**Kick-off: pneumatic rotary table, size 30**

A distributor of automation parts supplies small builders of assembly machines. Their customers need an air-driven table that swings a gripper or fixture between two fixed positions. Many units will replace worn ones in running machines, so bolts, fittings and accessories must fit where they are now. We plan 2,000 a year. It is a middle-priced product, and cost counts in every part.

**Performance**
- Swing 190° between its ends at 0.5 MPa, at up to 450°/s.
- Torque 2.8 N m at 0.5 MPa and 3.9 N m at 0.7 MPa.
- No play at either end while the air is on.
- Payload 20 kg on the axis. At the tool face, each alone: 363 N down, 200 N up, 200 N sideways, 5.5 N m of tilt.
- Stop 0.05 J of swinging load at each end without outside help.
- Air at 0.15 to 0.7 MPa, filtered to 40 µm, from the user's valve. Proof pressure 1.2 MPa.
- Indoor use, with some dust and oil mist.

**Room**
- At most 145 x 80 x 65 mm high, and 1.4 kg.
- A clear passage of at least 10 mm along the axis for the user's tubes and wires.

**What it must fit**
- Tooling: eight M6 screws on a 48 mm circle, and a 32 mm centring spigot.
- Machine: two bolts 84 mm apart, astride the axis, either M8 from above or M10 from below. A 22 mm spigot centres the base.
- Brackets on top of the housing: four M6 screws at 84 x 37 mm.
- Air: two R1/8 taper fittings on one end, 50 mm apart and 33 mm above the base.
- Users' own end adjusters and shock absorbers: thread M10 x 1, on that same end, 29 mm apart and 18.5 mm above the base. The standard unit ships without them.
- Users' round 4 mm magnetic switches, slid in along the sides.

Processes and suppliers are open.

---

**Two pushes on one gear**

The torque and the adjusters settle the layout. A single vane could make 2.8 N m in this room, but its square corners are hard to seal. The M10 x 1 adjusters also point along the housing and need something that moves in a straight line to push against, so a vane would need an extra stop arm. I choose pistons with racks that turn a pinion.

With one rack, the whole tooth force lands sideways on the pinion's bearings. Two racks on opposite sides push as a couple, and those forces cancel during the swing. They also deal with play: at each end one rack rests on its stop while the other keeps pushing and takes up the backlash.

Now the pinion's size. With 18 teeth of module 1 the pitch radius is 9 mm. At 0.5 MPa and an assumed 90% efficiency, each piston needs 2,800 / (2 x 9 x 0.9 x 0.5) = 346 mm², which is a 21 mm bore. The 190° swing takes 29.8 mm of stroke. A 12 mm pitch radius would allow an 18.2 mm bore, but stroke and rack would each grow by 10 mm, and the unit would reach 150 mm against the 145 allowed. A radius of 8 mm would thin the rim round the 12 mm passage to 1.35 mm. At 9 mm, a profile shift of +0.6 leaves 2.35 mm.

The body length follows: rack 65, stroke 29.8, two cap spigots of 3 and about 1.1 of clearance at each end make 103 mm.

The adjusters are 29 mm apart, but the bores can't be. On those axes they would break into the mounting holes. I set the bores 33 mm apart, so each adjuster meets its rack 2 mm off centre. That leaves 1.5 mm between a bore and the M10 mounting thread.

**Ends that can take a knock**

Steel stops would be exact, but 0.05 J stopped within 0.02 mm means 2.5 kN on average. Each rack therefore carries a nitrile bumper, 16 mm across and 3.5 thick, which lands in a room in the rear cap. At 0.7 MPa both pistons push with 485 N while it gives. I estimate 0.55 mm and 1,150 N: half of that product is 0.32 J, which covers 0.05 J of load and 0.27 J of air work.

The rack's own piston supplies 242 N of this, so about 910 N comes through one mesh. Twelve millimetres of face carries it. I estimate 280 MPa at the tooth root, so the pinion is 42CrMo4 with induction-hardened teeth. The racks are 420 stainless, also with hardened teeth, because compressed air can be damp.

If a knock is too hard or a bumper is worn, the other rack meets a steel plug 0.8 mm past the end of the swing. The plugs sit in the adjusters' threads, so a user just swaps them.

**Carrying the table**

One thin bearing under the table would take the thrust, but tilt would rock it through its own clearance. I add a small bearing at the pinion's foot, 35.5 mm lower. The 5.5 N m then becomes 155 N at each. A 200 N side load at the tool face puts 200 x 53.5 / 35.5 = 301 N on the upper bearing, a 6807 with a static rating above 3 kN. The lower one is a 6802. At an end stop the two tooth forces no longer cancel but add up: 485 N sideways at 0.7 MPa, and about 1,150 N in a knock. The teeth sit low, so the 6802 takes 23 / 35.5 of that, about 750 N.

The upper bearing takes thrust both ways. Its outer ring is held between the body and a screwed ring, its inner ring between the table's shoulder and a flange on the pinion. Both joints seat metal to metal and nip the bearing by 0.03 mm. The pinion's foot slides in the lower bearing, so the two never brace each other.

The price is that the ring and table steps are turned to the measured width of each bearing lot. The flange also stands close to the teeth, which rules out an ordinary large hob: they need a gear shaper or a small shank hob.

Six M5 screws and a 3 mm dowel join table and pinion. The screw heads overhang the 12 mm bore by 0.25 mm, which leaves 11.5 mm clear.

**Getting air to the far ends**

Each port must feed the front of one bore and the rear of the other. Outside pipes would use up width and get knocked. Instead, each port feeds its own bore through the front cap, and a 3 mm passage runs on through the body. In the rear cap each supply crosses to the opposite bore, one drilling behind the other. The cross drillings are 44.7 mm deep and 3.3 mm wide. Pressed steel balls close all the open ends.

The space round the pinion stays at outside pressure and breathes through the shielded bearings, so the pinion needs no seal. That space opens a window into each bore. At the end of the stroke the nearest seal groove stays 0.9 mm clear of it. The windows' sides slope at 35°, so the seals ride over them at assembly.

**Making it**

The body is extruded 6063. One die gives the bores, air passages and switch grooves along the full length, which suits 2,000 a year better than milling them from solid. The bores are then reamed. Both caps are milled from 6061 bar; the table is turned from bar and the bearing ring from tube of the same alloy. The caps are anodised; that finish isn't in the model yet for the body, ring and table, and must be added. The racks slide on split acetal rings, moulded because we need 8,000 a year. Bearings, seals, O-rings, balls, magnets, dowels and screws are bought. The unit holds no cable; the user's tubes and wires run through the middle.

A magnet in each rack works the side switches. It sits in a wider pocket, because the magnetic steel round it would otherwise short its field.

**Assembly and service**

The lower bearing goes in first, then both complete racks from the rear. A fixture holds them at mid-stroke, with a pin in each to set its roll, while the pinion comes down into mesh. Upper bearing, ring and table follow, then O-rings, rear cap, front cap and plugs. A rack's round end can't pass the pinion, so changing a seal means taking off the table and pinion and timing the unit again. I accept that for a body in one piece.

**Check against the brief**

- Swing: 190° at 0.5 MPa by calculation. Because the bumpers give, I expect about 188.5° at 0.15 MPa and 191° at 0.7. To be tested.
- Torque: 2 x 156 N x 9 mm = 2.8 N m, and 2 x 218 N x 9 mm = 3.9 N m. There is no margin if efficiency falls below 90%. To be tested.
- Speed: 450°/s is 71 mm/s at the racks, or about 8 m/s of air in the 2 mm feed holes. The passages allow that; the speed itself is to be tested.
- Play at the ends: the second rack takes it up. To be tested at 0.15 MPa, where friction counts most.
- Payload: 20 kg is 196 N, inside the 363 N thrust. Met for carrying. The 0.05 J limit lets it swing only at about 90°/s, with its mass within a 45 mm radius of gyration. At 450°/s the inertia limit is 0.0016 kg m².
- Down, up, side and tilt loads: met, each alone. The 363 N of thrust is at most an eighth of the 6807's static rating, and a light bearing may take a quarter. Even with 0.7 MPa holding an end stop, neither bearing sees more than 500 N sideways, against static ratings above 3 kN and of roughly 1 kN.
- Stopping 0.05 J: to be tested, with bumper hardness and wear, and with the 750 N knocks on the lower bearing, which come close to its rating. Tilt can add 155 N, so the chosen maker's static rating must cover 900 N, or the bearing must grow.
- Proof at 1.2 MPa: about 600 N on each bore's end, against four M5 screws per cap. To be tested, with the thin walls in mind: 1.4 mm from a bore to the M6 holes above it, and about 1 mm from the air ways to a dowel slot and a switch slot.
- Air supply: 40 µm grit passes the 2 mm feed holes. Starting at 0.15 MPa is to be tested.
- Dust and oil mist: nitrile stands the oil; the shields keep out coarse dust only. To be tested.
- Size: 130.5 x 70 x 59 mm over the plug heads, of 145 x 80 x 65. Met.
- Mass: 1.26 kg of 1.4. Met.
- Clear passage: 11.5 mm, at least 10 asked. Met.
- Tooling, machine, bracket, fitting, adjuster and switch interfaces: met on size, with M6 on 48 mm and at 84 x 37, mounting holes at 84, ports at 50 and 33 up, M10 x 1 at 29 and 18.5 up, and 4.4 mm switch grooves. The 32 and 22 mm recesses still need their tolerances. Whether the magnets work the switches reliably is to be tested.
- Cost: not costed. Quotes for 2,000 a year are needed before release.

The metal is thin round the cap screws' counterbores: 0.75 mm to the top and the underside, less at the edge chamfer, and 0.57 mm to a switch slot. It holds no pressure, but it will dent if the unit is dropped.

design.py (build123d, millimetres) builds the pieces and their assembly, and ends with product, the parts list, where each made piece names the folder of its shop programs. Its other words: bodies: what moves as one, the first standing still; joins: how the copies of a body hold; joints: a tree, each at 0 in the pose drawn; flexible: thin and springy; stops: copies that meet at the end of a range; couples: gears, screws, belts and cables; order: each copy with the way it comes from, and how far; show: about six seconds of the product at work; stands: false if it is held, hung or bolted down; mounted: what a wall, door or bench holds; carries: the load of its use; yearly: how many are made in a year; spec: the ratings, loads, sizes and flows of such a product; drives: what moves each axis; tools: tool points with their payload.

FILE: design.py
"""Pneumatic rotary table, size 30: two rack pistons turn a hollow pinion and its table through 190 degrees."""

import math

from build123d import *


# Threads: major diameter, pitch, tap drill, mouth of the countersink
M4 = (4, 0.7, 3.3, 4.6)
M5 = (5, 0.8, 4.2, 5.6)
M6 = (6, 1, 5, 6.8)
M10 = (10, 1.5, 8.6, 10.6)
M10_FINE = (10, 1, 9, 10)
PIPE = (9.728, 0.907, 8.6, 10.2)
DRILL_POINT, FLAT = 140, 180
EDGE, LEAD_IN = 0.3, 0.5  # broken edges; chamfers of seats and spigots
SIDES = (-1, 1)  # near and far, or front and rear

# Body
BODY_LENGTH, WIDTH, HEIGHT, CORNER_R = 103, 70, 40, 1
BODY_END = BODY_LENGTH / 2
BORE_D, BORE_Z = 21, 18.5
BORE_Y = 16.5  # 2 outside the stops, which leaves a wall between the bores and the mounting holes
BORE_LEAD, BORE_LEAD_CONE = 0.6, 60  # lead-in for the piston seals
GROOVE_Z = (11.5, 25.5)
GROOVE_D, GROOVE_DEPTH, GROOVE_MOUTH, GROOVE_LIP = 4.4, 4.6, 3.7, 0.4  # keyhole for a 4 mm round cylinder switch
MOUNT_X, MOUNT_CBORE_D, MOUNT_CBORE_DEPTH, MOUNT_THREAD_DEPTH = 42, 14, 8.5, 15  # M8 socket screw from above, M10 from below
TOP_HOLE_Y, TOP_THREAD_DEPTH, TOP_DRILL_DEPTH = 18.5, 8, 9.6
PIN_D, PIN_SLOT_LENGTH, PIN_DEPTH, PIN_LEAD = 4, 6, 4.5, 0.7  # holes and slots for 4 mm dowels
TOP_PIN_R, TOP_PIN_ANGLE = 40, 45
BASE_PIN_X, BASE_RECESS_D, BASE_RECESS_DEPTH = 29, 22, 3
PASSAGE_D = 3  # air from each port to the rear cap
BORE_ORING, BORE_GLAND_D, BORE_GLAND_DEPTH = (22, 1.5), 25.2, 1.2
PASSAGE_ORING, PASSAGE_GLAND_D, PASSAGE_GLAND_DEPTH = (4, 1), 6.2, 0.75
CAP_THREAD_DEPTH, CAP_DRILL_DEPTH = 12, 14

# Bearings: bore, outside, width, outside of the inner ring
UPPER_BEARING = (35, 47, 7, 38.8)  # 6807-ZZ
LOWER_BEARING = (15, 24, 5, 17.9)  # 6802-ZZ
UPPER_BEARING_Z, LOWER_BEARING_Z = 37.5, BASE_RECESS_DEPTH
NIP = 0.03  # ring and table seat metal to metal, and nip the upper bearing by this; their steps are turned to each bearing lot's measured width
FLOAT = 0.3  # the pinion's foot slides in the lower bearing, which takes no thrust
LOWER_SEAT_D = LOWER_BEARING[1] - 0.01  # M6, a light press fit
RACE_SHOULDER_D, HUB_SHOULDER_D = 43, 38.5  # what bears on the upper bearing's outer and inner ring
GEAR_ROOM_D, FLANGE_ROOM_Z = 24.6, 34
WINDOW_RAMP, GEAR_ROOM_END_R = 35, 6  # the gear room's flanks run into the bores at this angle, as ramps for the seals that pass at assembly

# End caps
FRONT_CAP, REAR_CAP = 14, 11
FRONT_FACE, REAR_FACE = -BODY_END - FRONT_CAP, BODY_END + REAR_CAP
CAP_SLOT_WIDTH, CAP_SLOT_DEPTH, CAP_SLOT_LIP = 5, 4.5, 0.4
UPPER_CAP_SCREW, LOWER_CAP_SCREW = (12, 34.5), (26.5, 5.5)
CAP_SCREWS = [(side * y, z) for y, z in (UPPER_CAP_SCREW, LOWER_CAP_SCREW) for side in SIDES]
CAP_SCREW_LENGTH, M5_CLEARANCE, CAP_CBORE_D, CAP_CBORE_DEPTH = 16, 5.5, 9.5, 5.2  # counterbore of JIS B 1176 for M5
SPIGOT_D, SPIGOT_LENGTH = BORE_D - 0.2, 3
PORT_Y, PORT_Z, PORT_THREAD_DEPTH, PORT_DRILL_DEPTH = 25, 33, 9.2, 11  # 7.4 of full thread, as ISO 7-1 asks
STOP_Y = 14.5
STOP_GLAND_D, STOP_GLAND_DEPTH = 10.8, 2.4

# Air drillings of the caps
BALL_D, BALL_SEAT_D, BALL_SEAT_DEPTH, BALL_MOUTH_D, DROP_D = 2.5, 2.47, 3, 3, 2.3  # upright drillings, each closed by a ball
DROP_X, NEAR_DROP_X = 4.5, 7.5  # from the joint face
CROSS_BALL_D, CROSS_SEAT_D, CROSS_SEAT_DEPTH, CROSS_D = 3.5, 3.47, 13, 3.3  # a thinner drill doesn't reach the other bore
NEAR_CROSS_Z = 20
FAR_CROSS_Z = 16.7
FEED_D, FEED_Y, FEED_SHIFT = 2, 8.5, 0.5  # holes from the drillings into the bores
BALL_SINK, OVERRUN = 0.1, 1.2  # a ball under its face; a drilling past the hole that it meets
FRONT_DROPS = [(-DROP_X, side * PORT_Y, BORE_Z) for side in SIDES]  # x, y, and the z that it goes down to
REAR_DROPS = [(NEAR_DROP_X, -PORT_Y, NEAR_CROSS_Z), (DROP_X, PORT_Y, FAR_CROSS_Z)]
CROSSINGS = [(NEAR_DROP_X, -1, NEAR_CROSS_Z), (DROP_X, 1, FAR_CROSS_Z)]  # x, the side that it starts from, z
CROSS_DEPTH = WIDTH / 2 + FEED_Y + OVERRUN

# Bearing ring
RING_D, RING_HEIGHT = 67, 6.5
RING_SCREW_R, RING_SCREW_ANGLES = 28.5, (0, 45, 135, 180, 225, 315)  # none above the air passages
RING_SCREW_LENGTH, M4_CLEARANCE, RING_CBORE_D, RING_CBORE_DEPTH = 10, 4.5, 8, 2.5
RING_THREAD_DEPTH, RING_DRILL_DEPTH = 7.2, 8.5
RING_SEAT_D, RING_SEAT_DEPTH = UPPER_BEARING[1] + 0.02, UPPER_BEARING_Z + UPPER_BEARING[2] - NIP - HEIGHT  # G7

# Table; depths from its face
TABLE_TOP, TABLE_D, TABLE_THICKNESS, THROUGH_D = 59, 65, 12, 12
RECESS_D, RECESS_DEPTH, WELL_D, WELL_DEPTH = 32, 5, 30, 10
TOOL_HOLES, TOOL_CIRCLE_D, TOOL_THREAD_DEPTH = 8, 48, 10
TABLE_SLOT_ANGLE, TABLE_SLOT_DEPTH = 112.5, 5
NOTCH_ANGLES, NOTCH_WIDTH, NOTCH_FLOOR, NOTCH_R, NOTCH_CHAMFER = (180, 270), 20, 28.5, 0.8, 0.4
SIDE_HOLE_PITCH, SIDE_HOLE_DROP, SIDE_COUNTERSINK = 13, 7.5, 118
SIDE_THREAD_DEPTH, SIDE_DRILL_DEPTH = 6, 7.5
TABLE_SCREWS, TABLE_SCREW_R, TABLE_SCREW_LENGTH = 6, 10, 10  # the heads overhang the through bore by 0.25
HUB_D, PILOT_D, PILOT_DEPTH = UPPER_BEARING[0] + 0.01, 28, 14  # k6 and H7
SHOULDER_DEPTH = TABLE_TOP - UPPER_BEARING_Z - UPPER_BEARING[2] + NIP
HUB_DEPTH = TABLE_TOP - UPPER_BEARING_Z - 0.5
DOWEL_D, DOWEL_LENGTH, DOWEL_R, DOWEL_ANGLE = 3, 8, 11, 90  # times the table to the pinion

# Pinion; heights from its foot
MODULE, TEETH, PRESSURE_ANGLE, BACKLASH = 1, 18, 20, 0.04  # backlash of pinion and rack each
PITCH_R = MODULE * TEETH / 2
PROFILE_SHIFT = 0.6  # thickens the teeth, and the rim round the through bore to 2.35
DATUM_R = PITCH_R + PROFILE_SHIFT * MODULE
TIP_R, ROOT_R, ROOT_FILLET = DATUM_R + MODULE, DATUM_R - 1.25 * MODULE, 0.3 * MODULE
JOURNAL_D = LOWER_BEARING[0] - 0.01  # g6
TEETH_FROM, TEETH_TO, TEETH_LEAD = LOWER_BEARING[2] + FLOAT, 21, 1.8  # 12 of face carries
NECK_D, NECK_FILLET = 16.4, 1  # the gear shaper's cutter runs out here
HEAD_Z, PINION_LENGTH = UPPER_BEARING_Z - LOWER_BEARING_Z, TABLE_TOP - PILOT_DEPTH - LOWER_BEARING_Z
FLANGE_D, FLANGE_FLAT_D, FLANGE_THICKNESS, FLANGE_RIM = 38, 27, 3, 1.5  # under the upper bearing's inner ring; it holds the table against a pull
FLANGE_Z = HEAD_Z - FLANGE_THICKNESS
HEAD_D, HEAD_FILLET, HEAD_THREAD_DEPTH, HEAD_DRILL_DEPTH = PILOT_D - 0.03, 0.6, 7.2, 8.4
DOWEL_SEAT_D, DOWEL_SLIP_D, DOWEL_DEPTH, DOWEL_DRILL_D, DOWEL_DRILL_DEPTH = DOWEL_D - 0.02, DOWEL_D + 0.02, 4.5, 2.8, 5.5

# Rack piston; places from its middle
RACK_D, RACK_END, RACK_GAPS = 20.4, 32.5, 14
RACK_DATUM_Y = BORE_Y - DATUM_R
SEAL_X, SEAL_GROOVE_D, SEAL_GROOVE_WIDTH = 30, 15, 2.65
WEAR_X, WEAR_GROOVE_D, WEAR_GROOVE_WIDTH = 26, 18, 2.7
WEAR_D, WEAR_WIDTH, WEAR_SPLIT = BORE_D - 0.2, 2.5, 1.2
RACK_FLAT_END = WEAR_X - WEAR_WIDTH / 2  # no shoulder meets the pinion when a bumper gives
MAGNET_D, MAGNET_HEIGHT, MAGNET_SEAT_D, MAGNET_FLOOR = 8, 4, 8.1, 5.2
MAGNET_ROOM_D, MAGNET_ROOM_FLOOR = 13, 6.2  # an air gap, so that the steel doesn't short the field that the switches sense
TIMING_D, TIMING_DEPTH, TIMING_Y = 3, 3, -4.5  # a setting pin enters the front face here, and holds the rack's roll while the pinion goes in
SEAL_FREE_BORE, SEAL_FREE_D, SEAL_WIDTH, SEAL_FOOT, SEAL_CROWN = 14.8, 21.8, 2.3, 1, 1.5

# Swing
SWING, POSE = 190, 19
MM_PER_DEGREE = math.radians(PITCH_R)
RACK_SHIFT, HALF_STROKE = POSE * MM_PER_DEGREE, SWING / 2 * MM_PER_DEGREE
END_GAP = BODY_END - SPIGOT_LENGTH - RACK_END - HALF_STROKE  # from a rack at the end of its stroke to the spigot

# Bumper on each rack's rear face, and its room in the rear cap's spigot
PAD_D, PAD_HEIGHT, PAD_VENT_WIDTH, PAD_VENT_DEPTH = 16, 3.5, 1, 0.4  # the vent lets the air under the seated pad
PAD_SQUEEZE, MESH_PLAY = 0.17, 2 * BACKLASH  # taken up at the rated pressure, so the pad touches by both before the end of the swing
PAD_ROOM_D, PAD_ROOM_DEPTH = 18, round(PAD_HEIGHT - PAD_SQUEEZE - MESH_PLAY - END_GAP, 2)  # the pad bulges here
STEM_D, STEM_LENGTH, STEM_HOLE_D, STEM_HOLE_DEPTH = 5.3, 4.2, 5, 4.5
CENTRE_HOLE_D, CENTRE_ANGLE = STEM_HOLE_D + 2 * EDGE, 60  # the mouth of the stem's hole
BARB_D, BARB_Z, BARB_TIP_D, UNDERCUT_D, UNDERCUT_WIDTH = 6, 3, 4.4, 6.2, 1.6  # air behind the stem can't blow the bumper out

# Stop plug with its washer
PLUG_HEAD_D, PLUG_HEAD_HEIGHT, PLUG_KEY, PLUG_KEY_DEPTH, PLUG_MOUTH_D = 12.5, 1.5, 5, 3, 6
PLUG_PILOT_D, PLUG_DRILL_DEPTH = 5.1, 4  # chip room under the socket
WASHER_BORE, WASHER_THICKNESS = 10.1, 1
PLUG_NECK_D, PLUG_ORING = 8.4, (8, 1.5)
PLUG_NECK_END = WASHER_THICKNESS + STOP_GLAND_DEPTH
OVERTRAVEL = 0.8  # past the end of the swing; a knock that the bumper can't take ends here, steel on the plug's steel tip
PLUG_LENGTH = round(WASHER_THICKNESS + FRONT_CAP + SPIGOT_LENGTH + END_GAP - OVERTRAVEL, 1)

STANDING = (Align.CENTER, Align.CENTER, Align.MIN)
HANGING = (Align.CENTER, Align.CENTER, Align.MAX)


def polar(radius, angle):
    return radius * math.cos(math.radians(angle)), radius * math.sin(math.radians(angle))


def point_length(d, angle=DRILL_POINT):
    return d / 2 * math.tan(math.radians(90 - angle / 2))


def turned(*outline):
    """A solid of revolution about Z from its outline as (diameter, z)."""
    with BuildPart() as solid:
        with BuildSketch(Plane.XZ):
            Polygon(*[(d / 2, z) for d, z in dict.fromkeys(outline)], align=None)
        revolve(axis=Axis.Z)
    return solid.part


def sink(*steps):
    """Sinks a stepped hole, given as (diameter, depth) from its mouth, at each active location."""
    add(turned((0, 0), *[(d, -depth) for d, depth in steps], (0, -steps[-1][1])), mode=Mode.SUBTRACT)


def drilled_hole(d, depth, point=DRILL_POINT):
    sink((d, 0), (d, depth), (0, depth + point_length(d, point)))


def chamfered_hole(d, depth, lead=EDGE):
    sink((d + 2 * lead, 0), (d, lead), (d, depth))


def tapped_hole(thread, depth, drilled, point=DRILL_POINT, countersink=90):
    d, _, core, mouth = thread
    sink((mouth, 0), (d, point_length(mouth - d, countersink)), (d, depth), (core, depth), (core, drilled), (0, drilled + point_length(core, point)))


def pin_slot(depth):
    """Sinks a dowel slot along x, with a chamfered mouth, at each active location."""
    with BuildPart() as slot:
        with BuildSketch():
            SlotOverall(PIN_SLOT_LENGTH, PIN_D)
        extrude(amount=-depth)
        with BuildSketch():
            SlotOverall(PIN_SLOT_LENGTH + 2 * PIN_LEAD, PIN_D + 2 * PIN_LEAD)
        extrude(amount=-PIN_LEAD, taper=45)
    add(slot.part, mode=Mode.SUBTRACT)


def facing(at, normal):
    """The place of a hole or part whose own z points along normal."""
    return Plane(origin=at, z_dir=normal).location


def body_section(bore_d=BORE_D):
    """The extruded section in (y, z): two bores, two air passages and four switch grooves."""
    with BuildSketch() as section:
        with Locations((0, HEIGHT / 2)):
            RectangleRounded(WIDTH, HEIGHT, CORNER_R)
        keyhole_y = WIDTH / 2 - GROOVE_DEPTH + GROOVE_D / 2
        with Locations([(side * keyhole_y, z) for side in SIDES for z in GROOVE_Z]):
            Circle(GROOVE_D / 2, mode=Mode.SUBTRACT)
        with Locations([(side * WIDTH / 2, z) for side in SIDES for z in GROOVE_Z]):
            Rectangle(2 * (WIDTH / 2 - keyhole_y), GROOVE_MOUTH, mode=Mode.SUBTRACT)
        lips = [v for v in section.vertices() if abs(abs(v.X) - WIDTH / 2) < 1e-6 and 2 * CORNER_R < v.Y < HEIGHT - 2 * CORNER_R]
        fillet(lips, GROOVE_LIP)
        with Locations([(side * BORE_Y, BORE_Z) for side in SIDES]):
            Circle(bore_d / 2, mode=Mode.SUBTRACT)
        with Locations([(side * PORT_Y, PORT_Z) for side in SIDES]):
            Circle(PASSAGE_D / 2, mode=Mode.SUBTRACT)
    return section.sketch


def make_body():
    with BuildPart() as body:
        extrude(Plane.YZ * body_section(), amount=BODY_END, both=True)

        # Both ends: O-ring seats, lead-ins for the piston seals, threads for the caps
        for end in SIDES:
            out = (end, 0, 0)
            with Locations([facing((end * BODY_END, side * BORE_Y, BORE_Z), out) for side in SIDES]):
                sink((BORE_GLAND_D, 0), (BORE_GLAND_D, BORE_GLAND_DEPTH), (BORE_D + 2 * BORE_LEAD, BORE_GLAND_DEPTH),
                     (BORE_D - 2 * BORE_LEAD, BORE_GLAND_DEPTH + point_length(4 * BORE_LEAD, BORE_LEAD_CONE)))
            with Locations([facing((end * BODY_END, side * PORT_Y, PORT_Z), out) for side in SIDES]):
                Hole(PASSAGE_GLAND_D / 2, PASSAGE_GLAND_DEPTH)
            with Locations([facing((end * BODY_END, y, z), out) for y, z in CAP_SCREWS]):
                tapped_hole(M5, CAP_THREAD_DEPTH, CAP_DRILL_DEPTH)

        # Pinion room: upper seat, flange room, lower seat, base recess
        seat_top = LOWER_BEARING_Z + LOWER_BEARING[2]
        add(turned((0, HEIGHT), (UPPER_BEARING[1] + 2 * EDGE, HEIGHT), (UPPER_BEARING[1], HEIGHT - EDGE), (UPPER_BEARING[1], UPPER_BEARING_Z),
                   (RACE_SHOULDER_D, UPPER_BEARING_Z), (RACE_SHOULDER_D, FLANGE_ROOM_Z), (GEAR_ROOM_D, FLANGE_ROOM_Z),
                   (GEAR_ROOM_D, seat_top + EDGE), (LOWER_SEAT_D, seat_top), (LOWER_SEAT_D, LOWER_BEARING_Z),
                   (BASE_RECESS_D, LOWER_BEARING_Z), (BASE_RECESS_D, LEAD_IN), (BASE_RECESS_D + 2 * LEAD_IN, 0), (0, 0)), mode=Mode.SUBTRACT)

        # Gear room: a rounded rhombus, which opens a ramped window into each bore
        along, across = (GEAR_ROOM_D / 2 / f(math.radians(WINDOW_RAMP)) for f in (math.sin, math.cos))
        with BuildSketch(Plane.XY.offset(FLANGE_ROOM_Z)):
            Polygon((along, 0), (0, across), (-along, 0), (0, -across), align=None)
            for axis, radius in ((Axis.X, GEAR_ROOM_END_R), (Axis.Y, GEAR_ROOM_D / 2)):
                corners = vertices().sort_by(axis)
                fillet([corners[0], corners[-1]], radius)
        extrude(amount=seat_top + EDGE - FLANGE_ROOM_Z, mode=Mode.SUBTRACT)

        # Top face
        with Locations((0, 0, HEIGHT)):
            with GridLocations(2 * MOUNT_X, 0, 2, 1):
                chamfered_hole(MOUNT_CBORE_D, MOUNT_CBORE_DEPTH)
                with Locations((0, 0, -MOUNT_CBORE_DEPTH)):
                    chamfered_hole(M10[2], LEAD_IN, LEAD_IN)
            with GridLocations(2 * MOUNT_X, 2 * TOP_HOLE_Y, 2, 2):
                tapped_hole(M6, TOP_THREAD_DEPTH, TOP_DRILL_DEPTH, FLAT)
            with Locations([polar(RING_SCREW_R, angle) for angle in RING_SCREW_ANGLES]):
                tapped_hole(M4, RING_THREAD_DEPTH, RING_DRILL_DEPTH)
            with Locations(polar(-TOP_PIN_R, TOP_PIN_ANGLE)):
                chamfered_hole(PIN_D, PIN_DEPTH, PIN_LEAD)
            with PolarLocations(TOP_PIN_R, 1, TOP_PIN_ANGLE):
                pin_slot(PIN_DEPTH)

        # Underside
        with Locations(Rot(180, 0, 0)):
            with GridLocations(2 * MOUNT_X, 0, 2, 1):
                tapped_hole(M10, MOUNT_THREAD_DEPTH, HEIGHT, FLAT)
            with Locations((-BASE_PIN_X, 0)):
                chamfered_hole(PIN_D, PIN_DEPTH, PIN_LEAD)
            with Locations((BASE_PIN_X, 0)):
                pin_slot(PIN_DEPTH)
    return body.part


def cap_blank(thickness, end):
    """What both caps share. The joint face is x = 0; end is -1 for the front cap and 1 for the rear."""
    with BuildPart() as cap:
        with BuildSketch(Plane.YZ):
            with Locations((0, HEIGHT / 2)):
                RectangleRounded(WIDTH, HEIGHT, CORNER_R)
        extrude(amount=end * thickness)
        chamfer(cap.faces().filter_by(Axis.X).edges(), EDGE)  # the outer edge, and the seam to the body
        with BuildSketch(Plane.YZ):
            with Locations([(side * WIDTH / 2, z) for side in SIDES for z in GROOVE_Z]):
                Rectangle(2 * CAP_SLOT_DEPTH, CAP_SLOT_WIDTH)
                RegularPolygon(CAP_SLOT_WIDTH / 2 + CAP_SLOT_LIP, 4)
        extrude(amount=end * thickness, mode=Mode.SUBTRACT)
        with Locations([facing((0, side * BORE_Y, BORE_Z), (-end, 0, 0)) for side in SIDES]):
            add(turned((0, 0), (SPIGOT_D, 0), (SPIGOT_D, SPIGOT_LENGTH - EDGE), (SPIGOT_D - 2 * EDGE, SPIGOT_LENGTH), (0, SPIGOT_LENGTH)))
        with Locations([facing((end * thickness, y, z), (end, 0, 0)) for y, z in CAP_SCREWS]):
            sink((CAP_CBORE_D, 0), (CAP_CBORE_D, CAP_CBORE_DEPTH), (M5_CLEARANCE, CAP_CBORE_DEPTH), (M5_CLEARANCE, thickness))
    return cap.part


def ball_drilling(d, depth, seat_d, seat_depth):
    sink((seat_d, 0), (seat_d, seat_depth), (d, seat_depth), (d, depth), (0, depth + point_length(d)))


def drop_drilling(depth):
    """An upright air drilling, with a lead-in for its ball."""
    ball_drilling(DROP_D, depth, BALL_SEAT_D, BALL_SEAT_DEPTH)
    sink((BALL_MOUTH_D, 0), (0, BALL_MOUTH_D / 2))


def make_front_cap():
    with BuildPart() as cap:
        add(cap_blank(FRONT_CAP, -1))
        with Locations([facing((-FRONT_CAP, side * PORT_Y, PORT_Z), (-1, 0, 0)) for side in SIDES]):
            tapped_hole(PIPE, PORT_THREAD_DEPTH, PORT_DRILL_DEPTH, FLAT)
            Hole(PASSAGE_D / 2, FRONT_CAP)
        with Locations([facing((-FRONT_CAP, side * STOP_Y, BORE_Z), (-1, 0, 0)) for side in SIDES]):
            chamfered_hole(STOP_GLAND_D, STOP_GLAND_DEPTH, EDGE)
            Hole(M10_FINE[0] / 2, FRONT_CAP + SPIGOT_LENGTH)
        for x, y, z in FRONT_DROPS:
            with Locations((x, y, HEIGHT)):
                drop_drilling(HEIGHT - z + OVERRUN)
            with Locations(facing((SPIGOT_LENGTH, y, z), (1, 0, 0))):
                drilled_hole(FEED_D, SPIGOT_LENGTH - x)
    return cap.part


def make_rear_cap():
    with BuildPart() as cap:
        add(cap_blank(REAR_CAP, 1))
        with Locations([facing((-SPIGOT_LENGTH, side * BORE_Y, BORE_Z), (-1, 0, 0)) for side in SIDES]):
            chamfered_hole(PAD_ROOM_D, PAD_ROOM_DEPTH)
        for x, y, z in REAR_DROPS:
            with Locations(facing((0, y, PORT_Z), (-1, 0, 0))):
                drilled_hole(FEED_D, x)
            with Locations((x, y, HEIGHT)):
                drop_drilling(HEIGHT - z)
        for x, side, z in CROSSINGS:
            with Locations(facing((x, side * WIDTH / 2, z), (0, side, 0))):
                ball_drilling(CROSS_D, CROSS_DEPTH, CROSS_SEAT_D, CROSS_SEAT_DEPTH)
            with Locations(facing((-SPIGOT_LENGTH, -side * FEED_Y, z - side * FEED_SHIFT), (-1, 0, 0))):
                drilled_hole(FEED_D, SPIGOT_LENGTH + x)
    return cap.part


def make_bearing_ring():
    with BuildPart() as ring:
        add(turned((RING_SEAT_D + 2 * EDGE, 0), (RING_D - 2 * EDGE, 0), (RING_D, EDGE), (RING_D, RING_HEIGHT - LEAD_IN), (RING_D - 2 * LEAD_IN, RING_HEIGHT),
                   (RACE_SHOULDER_D + 2 * EDGE, RING_HEIGHT), (RACE_SHOULDER_D, RING_HEIGHT - EDGE), (RACE_SHOULDER_D, RING_SEAT_DEPTH),
                   (RING_SEAT_D, RING_SEAT_DEPTH), (RING_SEAT_D, EDGE)))
        with Locations([(*polar(RING_SCREW_R, angle), RING_HEIGHT) for angle in RING_SCREW_ANGLES]):
            CounterBoreHole(M4_CLEARANCE / 2, RING_CBORE_D / 2, RING_CBORE_DEPTH)
    return ring.part


def make_table():
    """The tool face is z = 0."""
    with BuildPart() as table:
        add(turned((RECESS_D + 2 * LEAD_IN, 0), (TABLE_D - 2 * LEAD_IN, 0), (TABLE_D, -LEAD_IN), (TABLE_D, EDGE - TABLE_THICKNESS), (TABLE_D - 2 * EDGE, -TABLE_THICKNESS),
                   (HUB_SHOULDER_D, -TABLE_THICKNESS), (HUB_SHOULDER_D, -SHOULDER_DEPTH), (HUB_D, -SHOULDER_DEPTH), (HUB_D, LEAD_IN - HUB_DEPTH), (HUB_D - 2 * LEAD_IN, -HUB_DEPTH),
                   (PILOT_D + 2 * LEAD_IN, -HUB_DEPTH), (PILOT_D, LEAD_IN - HUB_DEPTH), (PILOT_D, -PILOT_DEPTH), (THROUGH_D, -PILOT_DEPTH),
                   (THROUGH_D, -WELL_DEPTH - EDGE), (THROUGH_D + 2 * EDGE, -WELL_DEPTH), (WELL_D, -WELL_DEPTH), (WELL_D, -RECESS_DEPTH - EDGE), (WELL_D + 2 * EDGE, -RECESS_DEPTH),
                   (RECESS_D, -RECESS_DEPTH), (RECESS_D, -LEAD_IN)))

        # Tool face
        with PolarLocations(TOOL_CIRCLE_D / 2, TOOL_HOLES):
            tapped_hole(M6, TOOL_THREAD_DEPTH, TABLE_THICKNESS, FLAT)
        with PolarLocations(TOOL_CIRCLE_D / 2, 1, TABLE_SLOT_ANGLE):
            pin_slot(TABLE_SLOT_DEPTH)

        # Screws and dowel to the pinion
        with Locations((0, 0, -WELL_DEPTH)):
            with PolarLocations(TABLE_SCREW_R, TABLE_SCREWS):
                Hole(M5_CLEARANCE / 2, PILOT_DEPTH - WELL_DEPTH)
            with PolarLocations(DOWEL_R, 1, DOWEL_ANGLE):
                Hole(DOWEL_SLIP_D / 2, PILOT_DEPTH - WELL_DEPTH)

        # Two notches in the rim, each with two threads for a dog or bracket
        notches = [Rot(0, 0, angle) * Pos(NOTCH_FLOOR + NOTCH_WIDTH / 2, 0) for angle in NOTCH_ANGLES]
        with BuildSketch():
            with Locations(notches):
                RectangleRounded(NOTCH_WIDTH, NOTCH_WIDTH, NOTCH_R)
        extrude(amount=-TABLE_THICKNESS, mode=Mode.SUBTRACT)
        with BuildSketch():
            with Locations(notches):
                RectangleRounded(NOTCH_WIDTH + 2 * NOTCH_CHAMFER, NOTCH_WIDTH + 2 * NOTCH_CHAMFER, NOTCH_R + NOTCH_CHAMFER)
        extrude(amount=-NOTCH_CHAMFER, taper=45, mode=Mode.SUBTRACT)
        with Locations([Rot(0, 0, angle) * facing((NOTCH_FLOOR, side * SIDE_HOLE_PITCH / 2, -SIDE_HOLE_DROP), (1, 0, 0)) for angle in NOTCH_ANGLES for side in SIDES]):
            tapped_hole(M5, SIDE_THREAD_DEPTH, SIDE_DRILL_DEPTH, countersink=SIDE_COUNTERSINK)
    return table.part


def tooth_gap():
    """The gap between two involute teeth of the pinion, about the x axis."""
    alpha = math.radians(PRESSURE_ANGLE)
    base_r, out_r = PITCH_R * math.cos(alpha), TIP_R + 0.2
    at_base = (math.pi * MODULE / 2 - 2 * PROFILE_SHIFT * MODULE * math.tan(alpha) + BACKLASH) / (2 * PITCH_R) - (math.tan(alpha) - alpha)
    first = (PITCH_R * math.sin(alpha) - (1 - PROFILE_SHIFT) * MODULE / math.sin(alpha)) / base_r  # where the rack's tip leaves the flank
    last = math.sqrt((out_r / base_r) ** 2 - 1)
    rolls = [first + k / 6 * (last - first) for k in range(7)]
    flank = [polar(base_r * math.hypot(1, t), math.degrees(at_base + t - math.atan(t))) for t in rolls]
    root = polar(ROOT_R, math.degrees(at_base - first / 2 * (base_r * math.hypot(1, first) / ROOT_R - 1)))
    with BuildSketch() as gap:
        with BuildLine():
            Line(root, flank[0])
            Spline(*flank)
            mirror(about=Plane.XZ)
            Line(flank[-1], (flank[-1][0], -flank[-1][1]))
            ThreePointArc(root, (ROOT_R, 0), (root[0], -root[1]))
        make_face()
        fillet(gap.vertices().group_by(Axis.X)[0], ROOT_FILLET)
    return gap.sketch


def make_pinion():
    with BuildPart() as pinion:
        add(turned((THROUGH_D + 2 * EDGE, 0), (JOURNAL_D - 2 * LEAD_IN, 0), (JOURNAL_D, LEAD_IN), (JOURNAL_D, TEETH_FROM), (2 * (TIP_R - TEETH_LEAD), TEETH_FROM),
                   (2 * TIP_R, TEETH_FROM + TEETH_LEAD), (2 * TIP_R, TEETH_TO), (NECK_D, TEETH_TO), (NECK_D, FLANGE_Z),
                   (FLANGE_FLAT_D, FLANGE_Z), (FLANGE_D, HEAD_Z - FLANGE_RIM), (FLANGE_D, HEAD_Z - EDGE), (FLANGE_D - 2 * EDGE, HEAD_Z),
                   (HEAD_D, HEAD_Z), (HEAD_D, PINION_LENGTH - LEAD_IN), (HEAD_D - 2 * LEAD_IN, PINION_LENGTH),
                   (THROUGH_D + 2 * EDGE, PINION_LENGTH), (THROUGH_D, PINION_LENGTH - EDGE), (THROUGH_D, EDGE)))
        for z, radius in ((FLANGE_Z, NECK_FILLET), (HEAD_Z, HEAD_FILLET)):
            fillet(pinion.edges().filter_by_position(Axis.Z, z, z).sort_by(SortBy.RADIUS)[0], radius)
        with BuildSketch(Plane.XY.offset(TEETH_FROM)):
            with PolarLocations(0, TEETH, 180 / TEETH):
                add(tooth_gap())
        extrude(amount=TEETH_TO - TEETH_FROM, mode=Mode.SUBTRACT)
        with Locations((0, 0, PINION_LENGTH)):
            with PolarLocations(TABLE_SCREW_R, TABLE_SCREWS):
                tapped_hole(M5, HEAD_THREAD_DEPTH, HEAD_DRILL_DEPTH, FLAT)
            with PolarLocations(DOWEL_R, 1, DOWEL_ANGLE):
                chamfered_hole(DOWEL_SEAT_D, DOWEL_DEPTH)
                drilled_hole(DOWEL_DRILL_D, DOWEL_DRILL_DEPTH)
    return pinion.part


def make_rack_piston():
    """Along x, with its teeth toward +y, its front face toward -x and the seat of its bumper toward +x."""
    tip_y, root_y = RACK_DATUM_Y + MODULE, RACK_DATUM_Y - 1.25 * MODULE
    half_gap = lambda y: (math.pi * MODULE / 2 + BACKLASH) / 2 + (y - RACK_DATUM_Y) * math.tan(math.radians(PRESSURE_ANGLE))
    with BuildSketch() as gap:
        Polygon((-half_gap(root_y), root_y), (half_gap(root_y), root_y), (half_gap(tip_y), tip_y), (-half_gap(tip_y), tip_y), align=None)
        fillet(gap.vertices().group_by(Axis.Y)[0], ROOT_FILLET)
    with BuildPart() as rack:
        with BuildSketch():
            Rectangle(2 * RACK_END, RACK_D / 2, align=(Align.CENTER, Align.MIN))
            chamfer(vertices().group_by(Axis.Y)[-1], LEAD_IN)
            for x, d, width in ((SEAL_X, SEAL_GROOVE_D, SEAL_GROOVE_WIDTH), (WEAR_X, WEAR_GROOVE_D, WEAR_GROOVE_WIDTH)):
                with Locations([(side * x, d / 2) for side in SIDES]):
                    Rectangle(width, RACK_D, align=(Align.CENTER, Align.MIN), mode=Mode.SUBTRACT)
        revolve(axis=Axis.X)
        with BuildSketch():
            with Locations((0, tip_y)):
                Rectangle(2 * RACK_FLAT_END, RACK_D, align=(Align.CENTER, Align.MIN))
            with GridLocations(math.pi * MODULE, 0, RACK_GAPS, 1):
                add(gap.sketch)
        extrude(amount=RACK_D, both=True, mode=Mode.SUBTRACT)
        with Locations(facing((0, -RACK_D / 2, 0), (0, -1, 0))):
            Hole(MAGNET_ROOM_D / 2, RACK_D / 2 - MAGNET_ROOM_FLOOR)
            Hole(MAGNET_SEAT_D / 2, RACK_D / 2 - MAGNET_FLOOR)
        with Locations(facing((RACK_END, 0, 0), (1, 0, 0))):
            drilled_hole(STEM_HOLE_D, STEM_HOLE_DEPTH)
            sink((CENTRE_HOLE_D, 0), (0, point_length(CENTRE_HOLE_D, CENTRE_ANGLE)))
            with Locations((0, 0, -STEM_HOLE_DEPTH)):
                Cylinder(UNDERCUT_D / 2, UNDERCUT_WIDTH, align=STANDING, mode=Mode.SUBTRACT)
        with Locations(facing((-RACK_END, TIMING_Y, 0), (-1, 0, 0))):
            drilled_hole(TIMING_D, TIMING_DEPTH)
            chamfered_hole(TIMING_D, TIMING_DEPTH)
    return rack.part


def make_wear_ring():
    with BuildPart() as ring:
        with BuildSketch():
            Circle(WEAR_D / 2)
            Circle(WEAR_GROOVE_D / 2, mode=Mode.SUBTRACT)
            Rectangle(WEAR_D, WEAR_SPLIT, align=(Align.MIN, Align.CENTER), mode=Mode.SUBTRACT)
        extrude(amount=WEAR_WIDTH / 2, both=True)
    return ring.part


def make_stop_plug():
    """The head bears on z = 0; the shank points to -z."""
    d = M10_FINE[0]
    run = (d - PLUG_NECK_D) / 2
    with BuildPart() as plug:
        add(turned((0, PLUG_HEAD_HEIGHT), (PLUG_HEAD_D - 2 * EDGE, PLUG_HEAD_HEIGHT), (PLUG_HEAD_D, PLUG_HEAD_HEIGHT - EDGE), (PLUG_HEAD_D, 0),
                   (d, 0), (d, -WASHER_THICKNESS), (PLUG_NECK_D, -WASHER_THICKNESS), (PLUG_NECK_D, -PLUG_NECK_END), (d, -PLUG_NECK_END),
                   (d, run - PLUG_LENGTH), (PLUG_NECK_D, -PLUG_LENGTH), (0, -PLUG_LENGTH)))
        with Locations((0, 0, PLUG_HEAD_HEIGHT)):
            drilled_hole(PLUG_PILOT_D, PLUG_DRILL_DEPTH)
            sink((PLUG_MOUTH_D, 0), (0, PLUG_MOUTH_D / 2))
        with BuildSketch(Plane.XY.offset(PLUG_HEAD_HEIGHT)):
            RegularPolygon(PLUG_KEY / 2, 6, major_radius=False)
        extrude(amount=-PLUG_KEY_DEPTH, mode=Mode.SUBTRACT)
    return plug.part


def make_plug_washer():
    """Lies under the plug's head, and backs its O-ring."""
    with BuildPart() as washer:
        Cylinder(PLUG_HEAD_D / 2, WASHER_THICKNESS, align=HANGING)
        Hole(WASHER_BORE / 2)
    return washer.part


def make_bumper():
    """Nitrile of 90 Shore A, which gives 7% under 0.7 MPa of air and 16% under the allowed knock. The pad's back is z = 0; the stem points to +z."""
    with BuildPart() as bumper:
        add(turned((0, -PAD_HEIGHT), (PAD_D, -PAD_HEIGHT), (PAD_D, 0), (STEM_D, 0), (STEM_D, BARB_Z),
                   (BARB_D, BARB_Z), (BARB_D, BARB_Z + EDGE), (BARB_TIP_D, STEM_LENGTH), (0, STEM_LENGTH)))
        fillet(bumper.edges().group_by(Axis.Z)[0], LEAD_IN)
        with Locations((0, 0, -PAD_HEIGHT)):
            Box(2 * PAD_D, PAD_VENT_WIDTH, PAD_VENT_DEPTH, align=STANDING, mode=Mode.SUBTRACT)
    return bumper.part


# Bought parts


def make_socket_screw(length):
    """ISO 4762 M5, with a knurled head."""
    d, head_d, head, key, key_depth, knurls = M5[0], 8.5, 5, 4, 2.75, 36
    with BuildPart() as screw:
        add(turned((0, head), (head_d - 0.8, head), (head_d, head - 0.5), (head_d, 0), (d, 0), (d, 0.6 - length), (d - 1.2, -length), (0, -length)))
        with BuildSketch(Plane.XY.offset(head)):
            RegularPolygon(key / 2, 6, major_radius=False)
        extrude(amount=-key_depth, mode=Mode.SUBTRACT)
        with BuildSketch():
            with PolarLocations(head_d / 2, knurls, 180 / knurls):
                RegularPolygon(0.15, 4)
        extrude(amount=0.7 * head, mode=Mode.SUBTRACT)
    return screw.part


def make_ring_screw():
    """ISO 7380 M4."""
    r, head_r, head, rim, crown_r, dome_r, key, key_depth = M4[0] / 2, 3.8, 2.2, 0.33, 1.55, 4.4, 2.5, 1.3
    with BuildPart() as screw:
        with BuildSketch(Plane.XZ):
            with BuildLine():
                Polyline((crown_r, head), (0, head), (0, -RING_SCREW_LENGTH), (r - 0.5, -RING_SCREW_LENGTH), (r, 0.5 - RING_SCREW_LENGTH), (r, 0), (head_r, 0), (head_r, rim))
                RadiusArc((crown_r, head), (head_r, rim), dome_r)
            make_face()
        revolve(axis=Axis.Z)
        with BuildSketch(Plane.XY.offset(head)):
            RegularPolygon(key / 2, 6, major_radius=False)
        extrude(amount=-key_depth, mode=Mode.SUBTRACT)
    return screw.part


def make_dowel():
    with BuildPart() as dowel:
        Cylinder(DOWEL_D / 2, DOWEL_LENGTH, align=STANDING)
        chamfer(dowel.edges().filter_by(GeomType.CIRCLE), EDGE)
    return dowel.part


def make_inner_ring(bearing):
    bore, _, width, land = bearing
    with BuildPart() as ring:
        Cylinder(land / 2, width, align=STANDING)
        Hole(bore / 2)
        chamfer(ring.edges().filter_by(GeomType.CIRCLE).group_by(SortBy.RADIUS)[0], EDGE)
    return ring.part


def make_outer_ring(bearing):
    """With the balls and shields."""
    _, outside, width, land = bearing
    with BuildPart() as ring:
        Cylinder(outside / 2, width, align=STANDING)
        Hole(land / 2 + 0.25)
        chamfer(ring.edges().filter_by(GeomType.CIRCLE).group_by(SortBy.RADIUS)[-1], EDGE)
    return ring.part


def make_piston_seal():
    """As moulded, with a wide foot and a round crown; groove and bore squeeze it by 14%."""
    foot_r, crown_r = SEAL_FREE_BORE / 2, (SEAL_FREE_D - SEAL_CROWN) / 2
    with BuildPart() as seal:
        with BuildSketch(Plane.XZ):
            with Locations((foot_r, 0)):
                Rectangle(SEAL_FOOT, SEAL_WIDTH, align=(Align.MIN, Align.CENTER))
                Rectangle(crown_r - foot_r, SEAL_CROWN, align=(Align.MIN, Align.CENTER))
            with Locations((crown_r, 0)):
                Circle(SEAL_CROWN / 2)
        revolve(axis=Axis.Z)
    return seal.part


def make_o_ring(bore, cord):
    with BuildPart() as ring:
        Torus((bore + cord) / 2, cord / 2)
    return ring.part


def make_ball(d):
    with BuildPart() as ball:
        Sphere(d / 2)
    return ball.part


def make_magnet():
    with BuildPart() as magnet:
        Cylinder(MAGNET_D / 2, MAGNET_HEIGHT, align=STANDING)
        chamfer(magnet.edges().filter_by(GeomType.CIRCLE), 0.2)
    return magnet.part

if __name__ == "__main__":
    rack, wear_ring, piston_seal, magnet = make_rack_piston(), make_wear_ring(), make_piston_seal(), make_magnet()
    plug, bumper, ball, cross_ball = make_stop_plug(), make_bumper(), make_ball(BALL_D), make_ball(CROSS_BALL_D)
    cap_screw, table_screw, ring_screw = make_socket_screw(CAP_SCREW_LENGTH), make_socket_screw(TABLE_SCREW_LENGTH), make_ring_screw()
    bore_o_ring, passage_o_ring, plug_o_ring = make_o_ring(*BORE_ORING), make_o_ring(*PASSAGE_ORING), make_o_ring(*PLUG_ORING)

    swung = Rot(0, 0, POSE)
    racks = [Pos(RACK_SHIFT, -BORE_Y, BORE_Z), Pos(-RACK_SHIFT, BORE_Y, BORE_Z) * Rot(180, 0, 0)]
    plugs = [facing((FRONT_FACE - WASHER_THICKNESS, side * STOP_Y, BORE_Z), (-1, 0, 0)) for side in SIDES]
    drops = [(x - BODY_END, y) for x, y, _ in FRONT_DROPS] + [(x + BODY_END, y) for x, y, _ in REAR_DROPS]
    along_x = Rot(0, 90, 0)

    assembly = Compound(children=[
        Location() * make_body(),  # Body-1
        Pos(-BODY_END, 0, 0) * make_front_cap(),  # Front cap-1
        Pos(BODY_END, 0, 0) * make_rear_cap(),  # Rear cap-1
        Pos(0, 0, HEIGHT) * make_bearing_ring(),  # Bearing ring-1
        Pos(0, 0, TABLE_TOP) * swung * make_table(),  # Table-1
        Pos(0, 0, LOWER_BEARING_Z) * swung * make_pinion(),  # Pinion-1
        *[place * rack for place in racks],  # Rack piston
        *[place * Pos(side * WEAR_X, 0, 0) * along_x * Rot(0, 0, 180) * wear_ring for place in racks for side in SIDES],  # Wear ring
        *[place * Pos(side * SEAL_X, 0, 0) * along_x * piston_seal for place in racks for side in SIDES],  # Piston seal
        *[place * facing((0, -MAGNET_FLOOR, 0), (0, -1, 0)) * magnet for place in racks],  # Magnet
        *[place * facing((RACK_END, 0, 0), (-1, 0, 0)) * bumper for place in racks],  # Bumper
        *[place * plug for place in plugs],  # Stop plug
        *[place * make_plug_washer() for place in plugs],  # Plug washer
        *[place * Pos(0, 0, STOP_GLAND_DEPTH / 2 - PLUG_NECK_END) * plug_o_ring for place in plugs],  # Plug O-ring
        Pos(0, 0, UPPER_BEARING_Z) * make_outer_ring(UPPER_BEARING),  # Upper bearing outer ring-1
        Pos(0, 0, UPPER_BEARING_Z) * make_inner_ring(UPPER_BEARING),  # Upper bearing inner ring-1
        Pos(0, 0, LOWER_BEARING_Z) * make_outer_ring(LOWER_BEARING),  # Lower bearing outer ring-1
        Pos(0, 0, LOWER_BEARING_Z) * make_inner_ring(LOWER_BEARING),  # Lower bearing inner ring-1
        swung * Pos(*polar(DOWEL_R, DOWEL_ANGLE), TABLE_TOP - PILOT_DEPTH - DOWEL_DEPTH) * make_dowel(),  # Dowel-1
        *[Pos(0, 0, TABLE_TOP - WELL_DEPTH) * place * table_screw for place in PolarLocations(TABLE_SCREW_R, TABLE_SCREWS, POSE)],  # Table screw
        *[Pos(*polar(RING_SCREW_R, angle), HEIGHT + RING_HEIGHT - RING_CBORE_DEPTH) * ring_screw for angle in RING_SCREW_ANGLES],  # Ring screw
        *[facing((face - end * CAP_CBORE_DEPTH, y, z), (end, 0, 0)) * cap_screw for end, face in zip(SIDES, (FRONT_FACE, REAR_FACE)) for y, z in CAP_SCREWS],  # Cap screw
        *[Pos(end * (BODY_END - BORE_GLAND_DEPTH / 2), side * BORE_Y, BORE_Z) * along_x * bore_o_ring for end in SIDES for side in SIDES],  # Bore O-ring
        *[Pos(end * (BODY_END - PASSAGE_GLAND_DEPTH / 2), side * PORT_Y, PORT_Z) * along_x * passage_o_ring for end in SIDES for side in SIDES],  # Passage O-ring
        *[Pos(x, y, HEIGHT - BALL_SINK - BALL_D / 2) * ball for x, y in drops],  # Top ball
        *[Pos(BODY_END + x, side * (WIDTH / 2 - BALL_SINK - CROSS_BALL_D / 2), z) * cross_ball for x, side, z in CROSSINGS],  # Side ball
    ])


def copies(name, *numbers):
    return [f"{name}-{n}" for n in numbers]


def rack_set(n):
    return [f"Rack piston-{n}", f"Magnet-{n}", f"Bumper-{n}", *copies("Wear ring", 2 * n - 1, 2 * n), *copies("Piston seal", 2 * n - 1, 2 * n)]


def rack_steps(n):
    return [{"put": [f"Rack piston-{n}"]},
            {"put": [f"Magnet-{n}"], "from": [0, SIDES[n - 1], 0], "travel": 10},
            {"put": [f"Bumper-{n}"], "from": BACK, "travel": 10},
            *[{"put": [f"{name}-{2 * n - 1 + k}"], "from": [SIDES[k], 0, 0], "travel": 15} for name in ("Wear ring", "Piston seal") for k in (0, 1)]]


def plug_steps(n):
    return [{"put": [f"Stop plug-{n}"]}, *[{"put": [f"{name}-{n}"], "from": BACK, "travel": 20} for name in ("Plug washer", "Plug O-ring")]]


UP, FRONT, BACK = [0, 0, 1], [-1, 0, 0], [1, 0, 0]
TURN_RANGE = [-SWING / 2 - POSE, SWING / 2 - POSE]
PISTON_AREA = math.pi / 4 * BORE_D ** 2
EFFICIENCY, RATED_MPA, HIGHEST_MPA, PROOF_MPA = 0.9, 0.5, 0.7, 1.2
RATED_FORCE, PEAK_FORCE = (round(EFFICIENCY * PISTON_AREA * mpa) for mpa in (RATED_MPA, HIGHEST_MPA))  # of each piston: 156 and 218 N
RATED_TORQUE, PEAK_TORQUE = (round(2 * force * PITCH_R / 1000, 1) for force in (RATED_FORCE, PEAK_FORCE))  # at the table: 2.8 and 3.9 N m
TOP_SPEED = 450  # degrees a second
RADIAL_LOAD, LIFTING_LOAD, PRESSING_LOAD, TILTING_MOMENT, PAYLOAD_KG = 200, 200, 363, 5.5, 20  # N, N m and kg that the bearings carry, each alone
# The bumpers take 0.05 J, which limits a load's inertia: 0.0016 kg m2 at top speed, and 0.04 kg m2 when throttled to 90 degrees a second.
# So the full payload swings at the slowest speed only, and within a radius of gyration of 45.
GREY_ANODISED = "#6b6f70 anodised aluminium"

# Supply: air at 0.15 to 0.7 MPa from an outside 5/2 valve; a dump valve there is the emergency stop. The unit holds no cable or board.
# The near port feeds the front of the near bore and the rear of the far one, and turns the table anticlockwise; the far port turns it back.
# This is the plugged version, with a fixed swing: at each end one rack's bumper rests in the rear cap, and the other rack pushes on and takes up the backlash.
# Teeth, bores and seals are greased for life. The gear room between the seals holds no pressure and breathes through the shielded bearings.
product = {
    "name": "Pneumatic rotary table, size 30",
    "yearly": 2000,
    "pieces": {
        "Body": {"folder": "body", "material": "aluminium 6063-T6", "finish": "aluminium"},
        "Front cap": {"folder": "front_cap", "material": "aluminium 6061-T6", "finish": GREY_ANODISED,
                      "threads": [{"male": False, "d": M10_FINE[0], "pitch": M10_FINE[1], "from": [STOP_GLAND_DEPTH - FRONT_CAP, side * STOP_Y, BORE_Z], "to": [SPIGOT_LENGTH, side * STOP_Y, BORE_Z]} for side in SIDES]},
        "Rear cap": {"folder": "rear_cap", "material": "aluminium 6061-T6", "finish": GREY_ANODISED},
        "Bearing ring": {"folder": "bearing_ring", "material": "aluminium 6061-T6", "finish": "aluminium"},
        "Table": {"folder": "table", "material": "aluminium 6061-T6", "finish": "aluminium"},
        "Pinion": {"folder": "pinion", "material": "alloy steel 42CrMo4", "finish": "blackened steel"},
        "Rack piston": {"folder": "rack_piston", "material": "stainless steel 420", "finish": "stainless steel"},
        "Wear ring": {"folder": "wear_ring", "material": "acetal (POM)", "finish": "white plastic", "flexible": True},
        "Stop plug": {"folder": "stop_plug", "material": "free-cutting steel 11SMnPb30", "finish": "nickel",
                      "threads": [{"male": True, "d": M10_FINE[0], "pitch": M10_FINE[1], "from": [0, 0, -PLUG_NECK_END], "to": [0, 0, -PLUG_LENGTH]}]},
        "Plug washer": {"folder": "plug_washer", "material": "free-cutting steel 11SMnPb30", "finish": "nickel"},
        "Bumper": {"folder": "bumper", "material": "rubber NBR", "finish": "black rubber"},
        "Upper bearing outer ring": {"bought": "ball bearing 6807-ZZ, 35 x 47 x 7", "material": "bearing steel 100Cr6", "finish": "steel", "grams": 18},
        "Upper bearing inner ring": {"bought": "ball bearing 6807-ZZ, 35 x 47 x 7", "material": "bearing steel 100Cr6", "finish": "steel", "grams": 11},
        "Lower bearing outer ring": {"bought": "BEARING 6802"},
        "Lower bearing inner ring": {"bought": "BEARING 6802"},
        "Piston seal": {"bought": "pneumatic piston seal NBR 21 x 15 x 2.3", "material": "rubber NBR", "finish": "black rubber", "grams": 0.4},
        "Bore O-ring": {"bought": "ORING {}x{}".format(*BORE_ORING), "material": "rubber NBR"},
        "Passage O-ring": {"bought": "ORING {}x{}".format(*PASSAGE_ORING), "material": "rubber NBR"},
        "Plug O-ring": {"bought": "ORING {}x{}".format(*PLUG_ORING), "material": "rubber NBR"},
        "Magnet": {"bought": f"MAGNET {MAGNET_D}x{MAGNET_HEIGHT}"},
        "Top ball": {"bought": f"BALL {BALL_D}", "material": "stainless steel 420", "finish": "stainless steel"},
        "Side ball": {"bought": f"BALL {CROSS_BALL_D}", "material": "stainless steel 420", "finish": "stainless steel"},
        "Dowel": {"bought": f"ISO2338 {DOWEL_D}x{DOWEL_LENGTH}"},
        "Table screw": {"bought": f"ISO4762 M5x{TABLE_SCREW_LENGTH}", "finish": "nickel"},
        "Cap screw": {"bought": f"ISO4762 M5x{CAP_SCREW_LENGTH}", "finish": "nickel"},
        "Ring screw": {"bought": f"ISO7380 M4x{RING_SCREW_LENGTH}", "finish": "nickel"},
    },
    "bodies": {
        "housing": ["Body-1"],
        "table": ["Table-1", "Pinion-1", "Dowel-1", "Upper bearing inner ring-1", "Lower bearing inner ring-1", *copies("Table screw", *range(1, TABLE_SCREWS + 1))],
        "near rack": rack_set(1),
        "far rack": rack_set(2),
    },
    "joins": [
        ["Lower bearing outer ring-1", "Body-1", "press"],
        ["Upper bearing inner ring-1", "Table-1", "press"],
        ["Dowel-1", "Pinion-1", "press"],
        *[[f"Magnet-{n}", f"Rack piston-{n}", "glue"] for n in (1, 2)],
        *[[f"Bumper-{n}", f"Rack piston-{n}", "press"] for n in (1, 2)],  # the stem is tight, and its barb also snaps into the rack
        *[[name, "Front cap-1", "press"] for name in copies("Top ball", 1, 2)],
        *[[name, "Rear cap-1", "press"] for name in copies("Top ball", 3, 4) + copies("Side ball", 1, 2)],
    ],
    "joints": [
        {"name": "swing", "type": "hinge", "on": "housing", "moves": "table", "at": [0, 0, UPPER_BEARING_Z], "axis": UP, "range": TURN_RANGE},
        {"name": "near stroke", "type": "slide", "on": "housing", "moves": "near rack", "at": [0, -BORE_Y, BORE_Z], "axis": BACK, "range": [a * MM_PER_DEGREE for a in TURN_RANGE]},
        {"name": "far stroke", "type": "slide", "on": "housing", "moves": "far rack", "at": [0, BORE_Y, BORE_Z], "axis": FRONT, "range": [a * MM_PER_DEGREE for a in TURN_RANGE]},
    ],
    "couples": [
        {"follows": "near stroke", "drive": "swing", "ratio": MM_PER_DEGREE, "between": ["Rack piston-1", "Pinion-1"]},
        {"follows": "far stroke", "drive": "swing", "ratio": MM_PER_DEGREE, "between": ["Rack piston-2", "Pinion-1"]},
    ],
    "stops": [
        {"joint": "swing", "at": TURN_RANGE[0], "between": ["Bumper-2", "Rear cap-1"]},
        {"joint": "swing", "at": TURN_RANGE[1], "between": ["Bumper-1", "Rear cap-1"]},
    ],
    "drives": [{"joint": joint, "by": ["Body-1", f"Rack piston-{n}"], "rated": RATED_FORCE, "peak": PEAK_FORCE, "speed": round(TOP_SPEED * MM_PER_DEGREE), "brake": False}
               for n, joint in ((1, "near stroke"), (2, "far stroke"))],
    "tools": [{"on": "Table-1", "at": [0, 0, TABLE_TOP], "payload_kg": PAYLOAD_KG}],
    "carries": [{"on": ["Table-1"], "newtons": PRESSING_LOAD}],
    "order": [
        {"put": ["Body-1"]},
        {"put": ["Lower bearing outer ring-1", "Lower bearing inner ring-1"], "from": UP, "travel": 45},
        {"group": "near rack", "steps": rack_steps(1)},
        {"put": ["@near rack"], "from": BACK, "travel": 95},
        {"group": "far rack", "steps": rack_steps(2)},
        {"put": ["@far rack"], "from": BACK, "travel": 95},
        {"group": "pinion", "steps": [{"put": ["Pinion-1"]}, {"put": ["Dowel-1"], "from": UP, "travel": 10}]},
        # Timed in a fixture: two studs in the bores stop the racks at mid-stroke, with a pin in each timing hole;
        # the pinion slides down a mandrel that stands in the base recess, gripped with its dowel toward +y
        {"put": ["@pinion"], "from": UP, "travel": 45},
        {"put": ["Upper bearing outer ring-1", "Upper bearing inner ring-1"], "from": UP, "travel": 20},
        {"put": ["Bearing ring-1"], "from": UP, "travel": 15},
        {"put": copies("Ring screw", *range(1, len(RING_SCREW_ANGLES) + 1)), "from": UP, "travel": 20},
        {"put": ["Table-1"], "from": UP, "travel": 20},
        {"put": copies("Table screw", *range(1, TABLE_SCREWS + 1)), "from": UP, "travel": 30},
        {"put": copies("Bore O-ring", 3, 4) + copies("Passage O-ring", 3, 4), "from": BACK, "travel": 10},
        {"group": "rear cap", "steps": [{"put": ["Rear cap-1"]}, {"put": copies("Top ball", 3, 4), "from": UP, "travel": 8},
                                        {"put": ["Side ball-1"], "from": [0, -1, 0], "travel": 8}, {"put": ["Side ball-2"], "from": [0, 1, 0], "travel": 8}]},
        {"put": ["@rear cap"], "from": BACK, "travel": 15},
        {"put": copies("Cap screw", 5, 6, 7, 8), "from": BACK, "travel": 30},
        {"put": copies("Bore O-ring", 1, 2) + copies("Passage O-ring", 1, 2), "from": FRONT, "travel": 10},
        {"group": "front cap", "steps": [{"put": ["Front cap-1"]}, {"put": copies("Top ball", 1, 2), "from": UP, "travel": 8}]},
        {"put": ["@front cap"], "from": FRONT, "travel": 15},
        {"put": copies("Cap screw", 1, 2, 3, 4), "from": FRONT, "travel": 30},
        {"group": "near stop", "steps": plug_steps(1)},
        {"put": ["@near stop"], "from": FRONT, "travel": 25},
        {"group": "far stop", "steps": plug_steps(2)},
        {"put": ["@far stop"], "from": FRONT, "travel": 25},
    ],
    "show": [
        {"move": {"swing": TURN_RANGE[1]}, "seconds": 1},
        {"move": {"swing": TURN_RANGE[0]}, "seconds": 1.8},
        {"move": {"swing": TURN_RANGE[1]}, "seconds": 1.8},
        {"move": {"swing": 0}, "seconds": 1},
    ],
    "stands": False,
    "mounted": ["Body-1"],
    "spec": {
        "size": [REAR_FACE - FRONT_FACE + WASHER_THICKNESS + PLUG_HEAD_HEIGHT, WIDTH, TABLE_TOP],
        "grams": 1260,
        "mates": [["Table-1", f"PCD {TOOL_CIRCLE_D}"], ["Front cap-1", "Rp1/8"], ["Body-1", "M10"]],
        "work": [{"drive": "near stroke", "by": "fluid", "out": "swing", "travel": SWING, "newtons": 1000 * RATED_TORQUE, "rated": round(2 * PISTON_AREA * RATED_MPA)}],
        "loads": [
            {"joint": "swing", "newton_metres": PEAK_TORQUE},
            {"on": "Table-1", "newtons": RADIAL_LOAD, "way": BACK, "at": [0, 0, TABLE_TOP]},
            {"on": "Table-1", "newtons": LIFTING_LOAD, "way": UP, "at": [0, 0, TABLE_TOP]},
            {"on": "Table-1", "newtons": round(2000 * TILTING_MOMENT / TOOL_CIRCLE_D), "way": [0, 0, -1], "at": [TOOL_CIRCLE_D / 2, 0, TABLE_TOP]},
            {"in": "Body-1", "bar": 10 * PROOF_MPA},  # in the bores' ends and the passages only
        ],
        "flows": [{"of": "air", "bar": 10 * HIGHEST_MPA, "in": [FRONT_FACE + 2, side * PORT_Y, PORT_Z], "out": [end * (BODY_END - 5), -end * side * BORE_Y, BORE_Z], "bore": 1.5}
                  for side in SIDES for end in SIDES],
    },
}
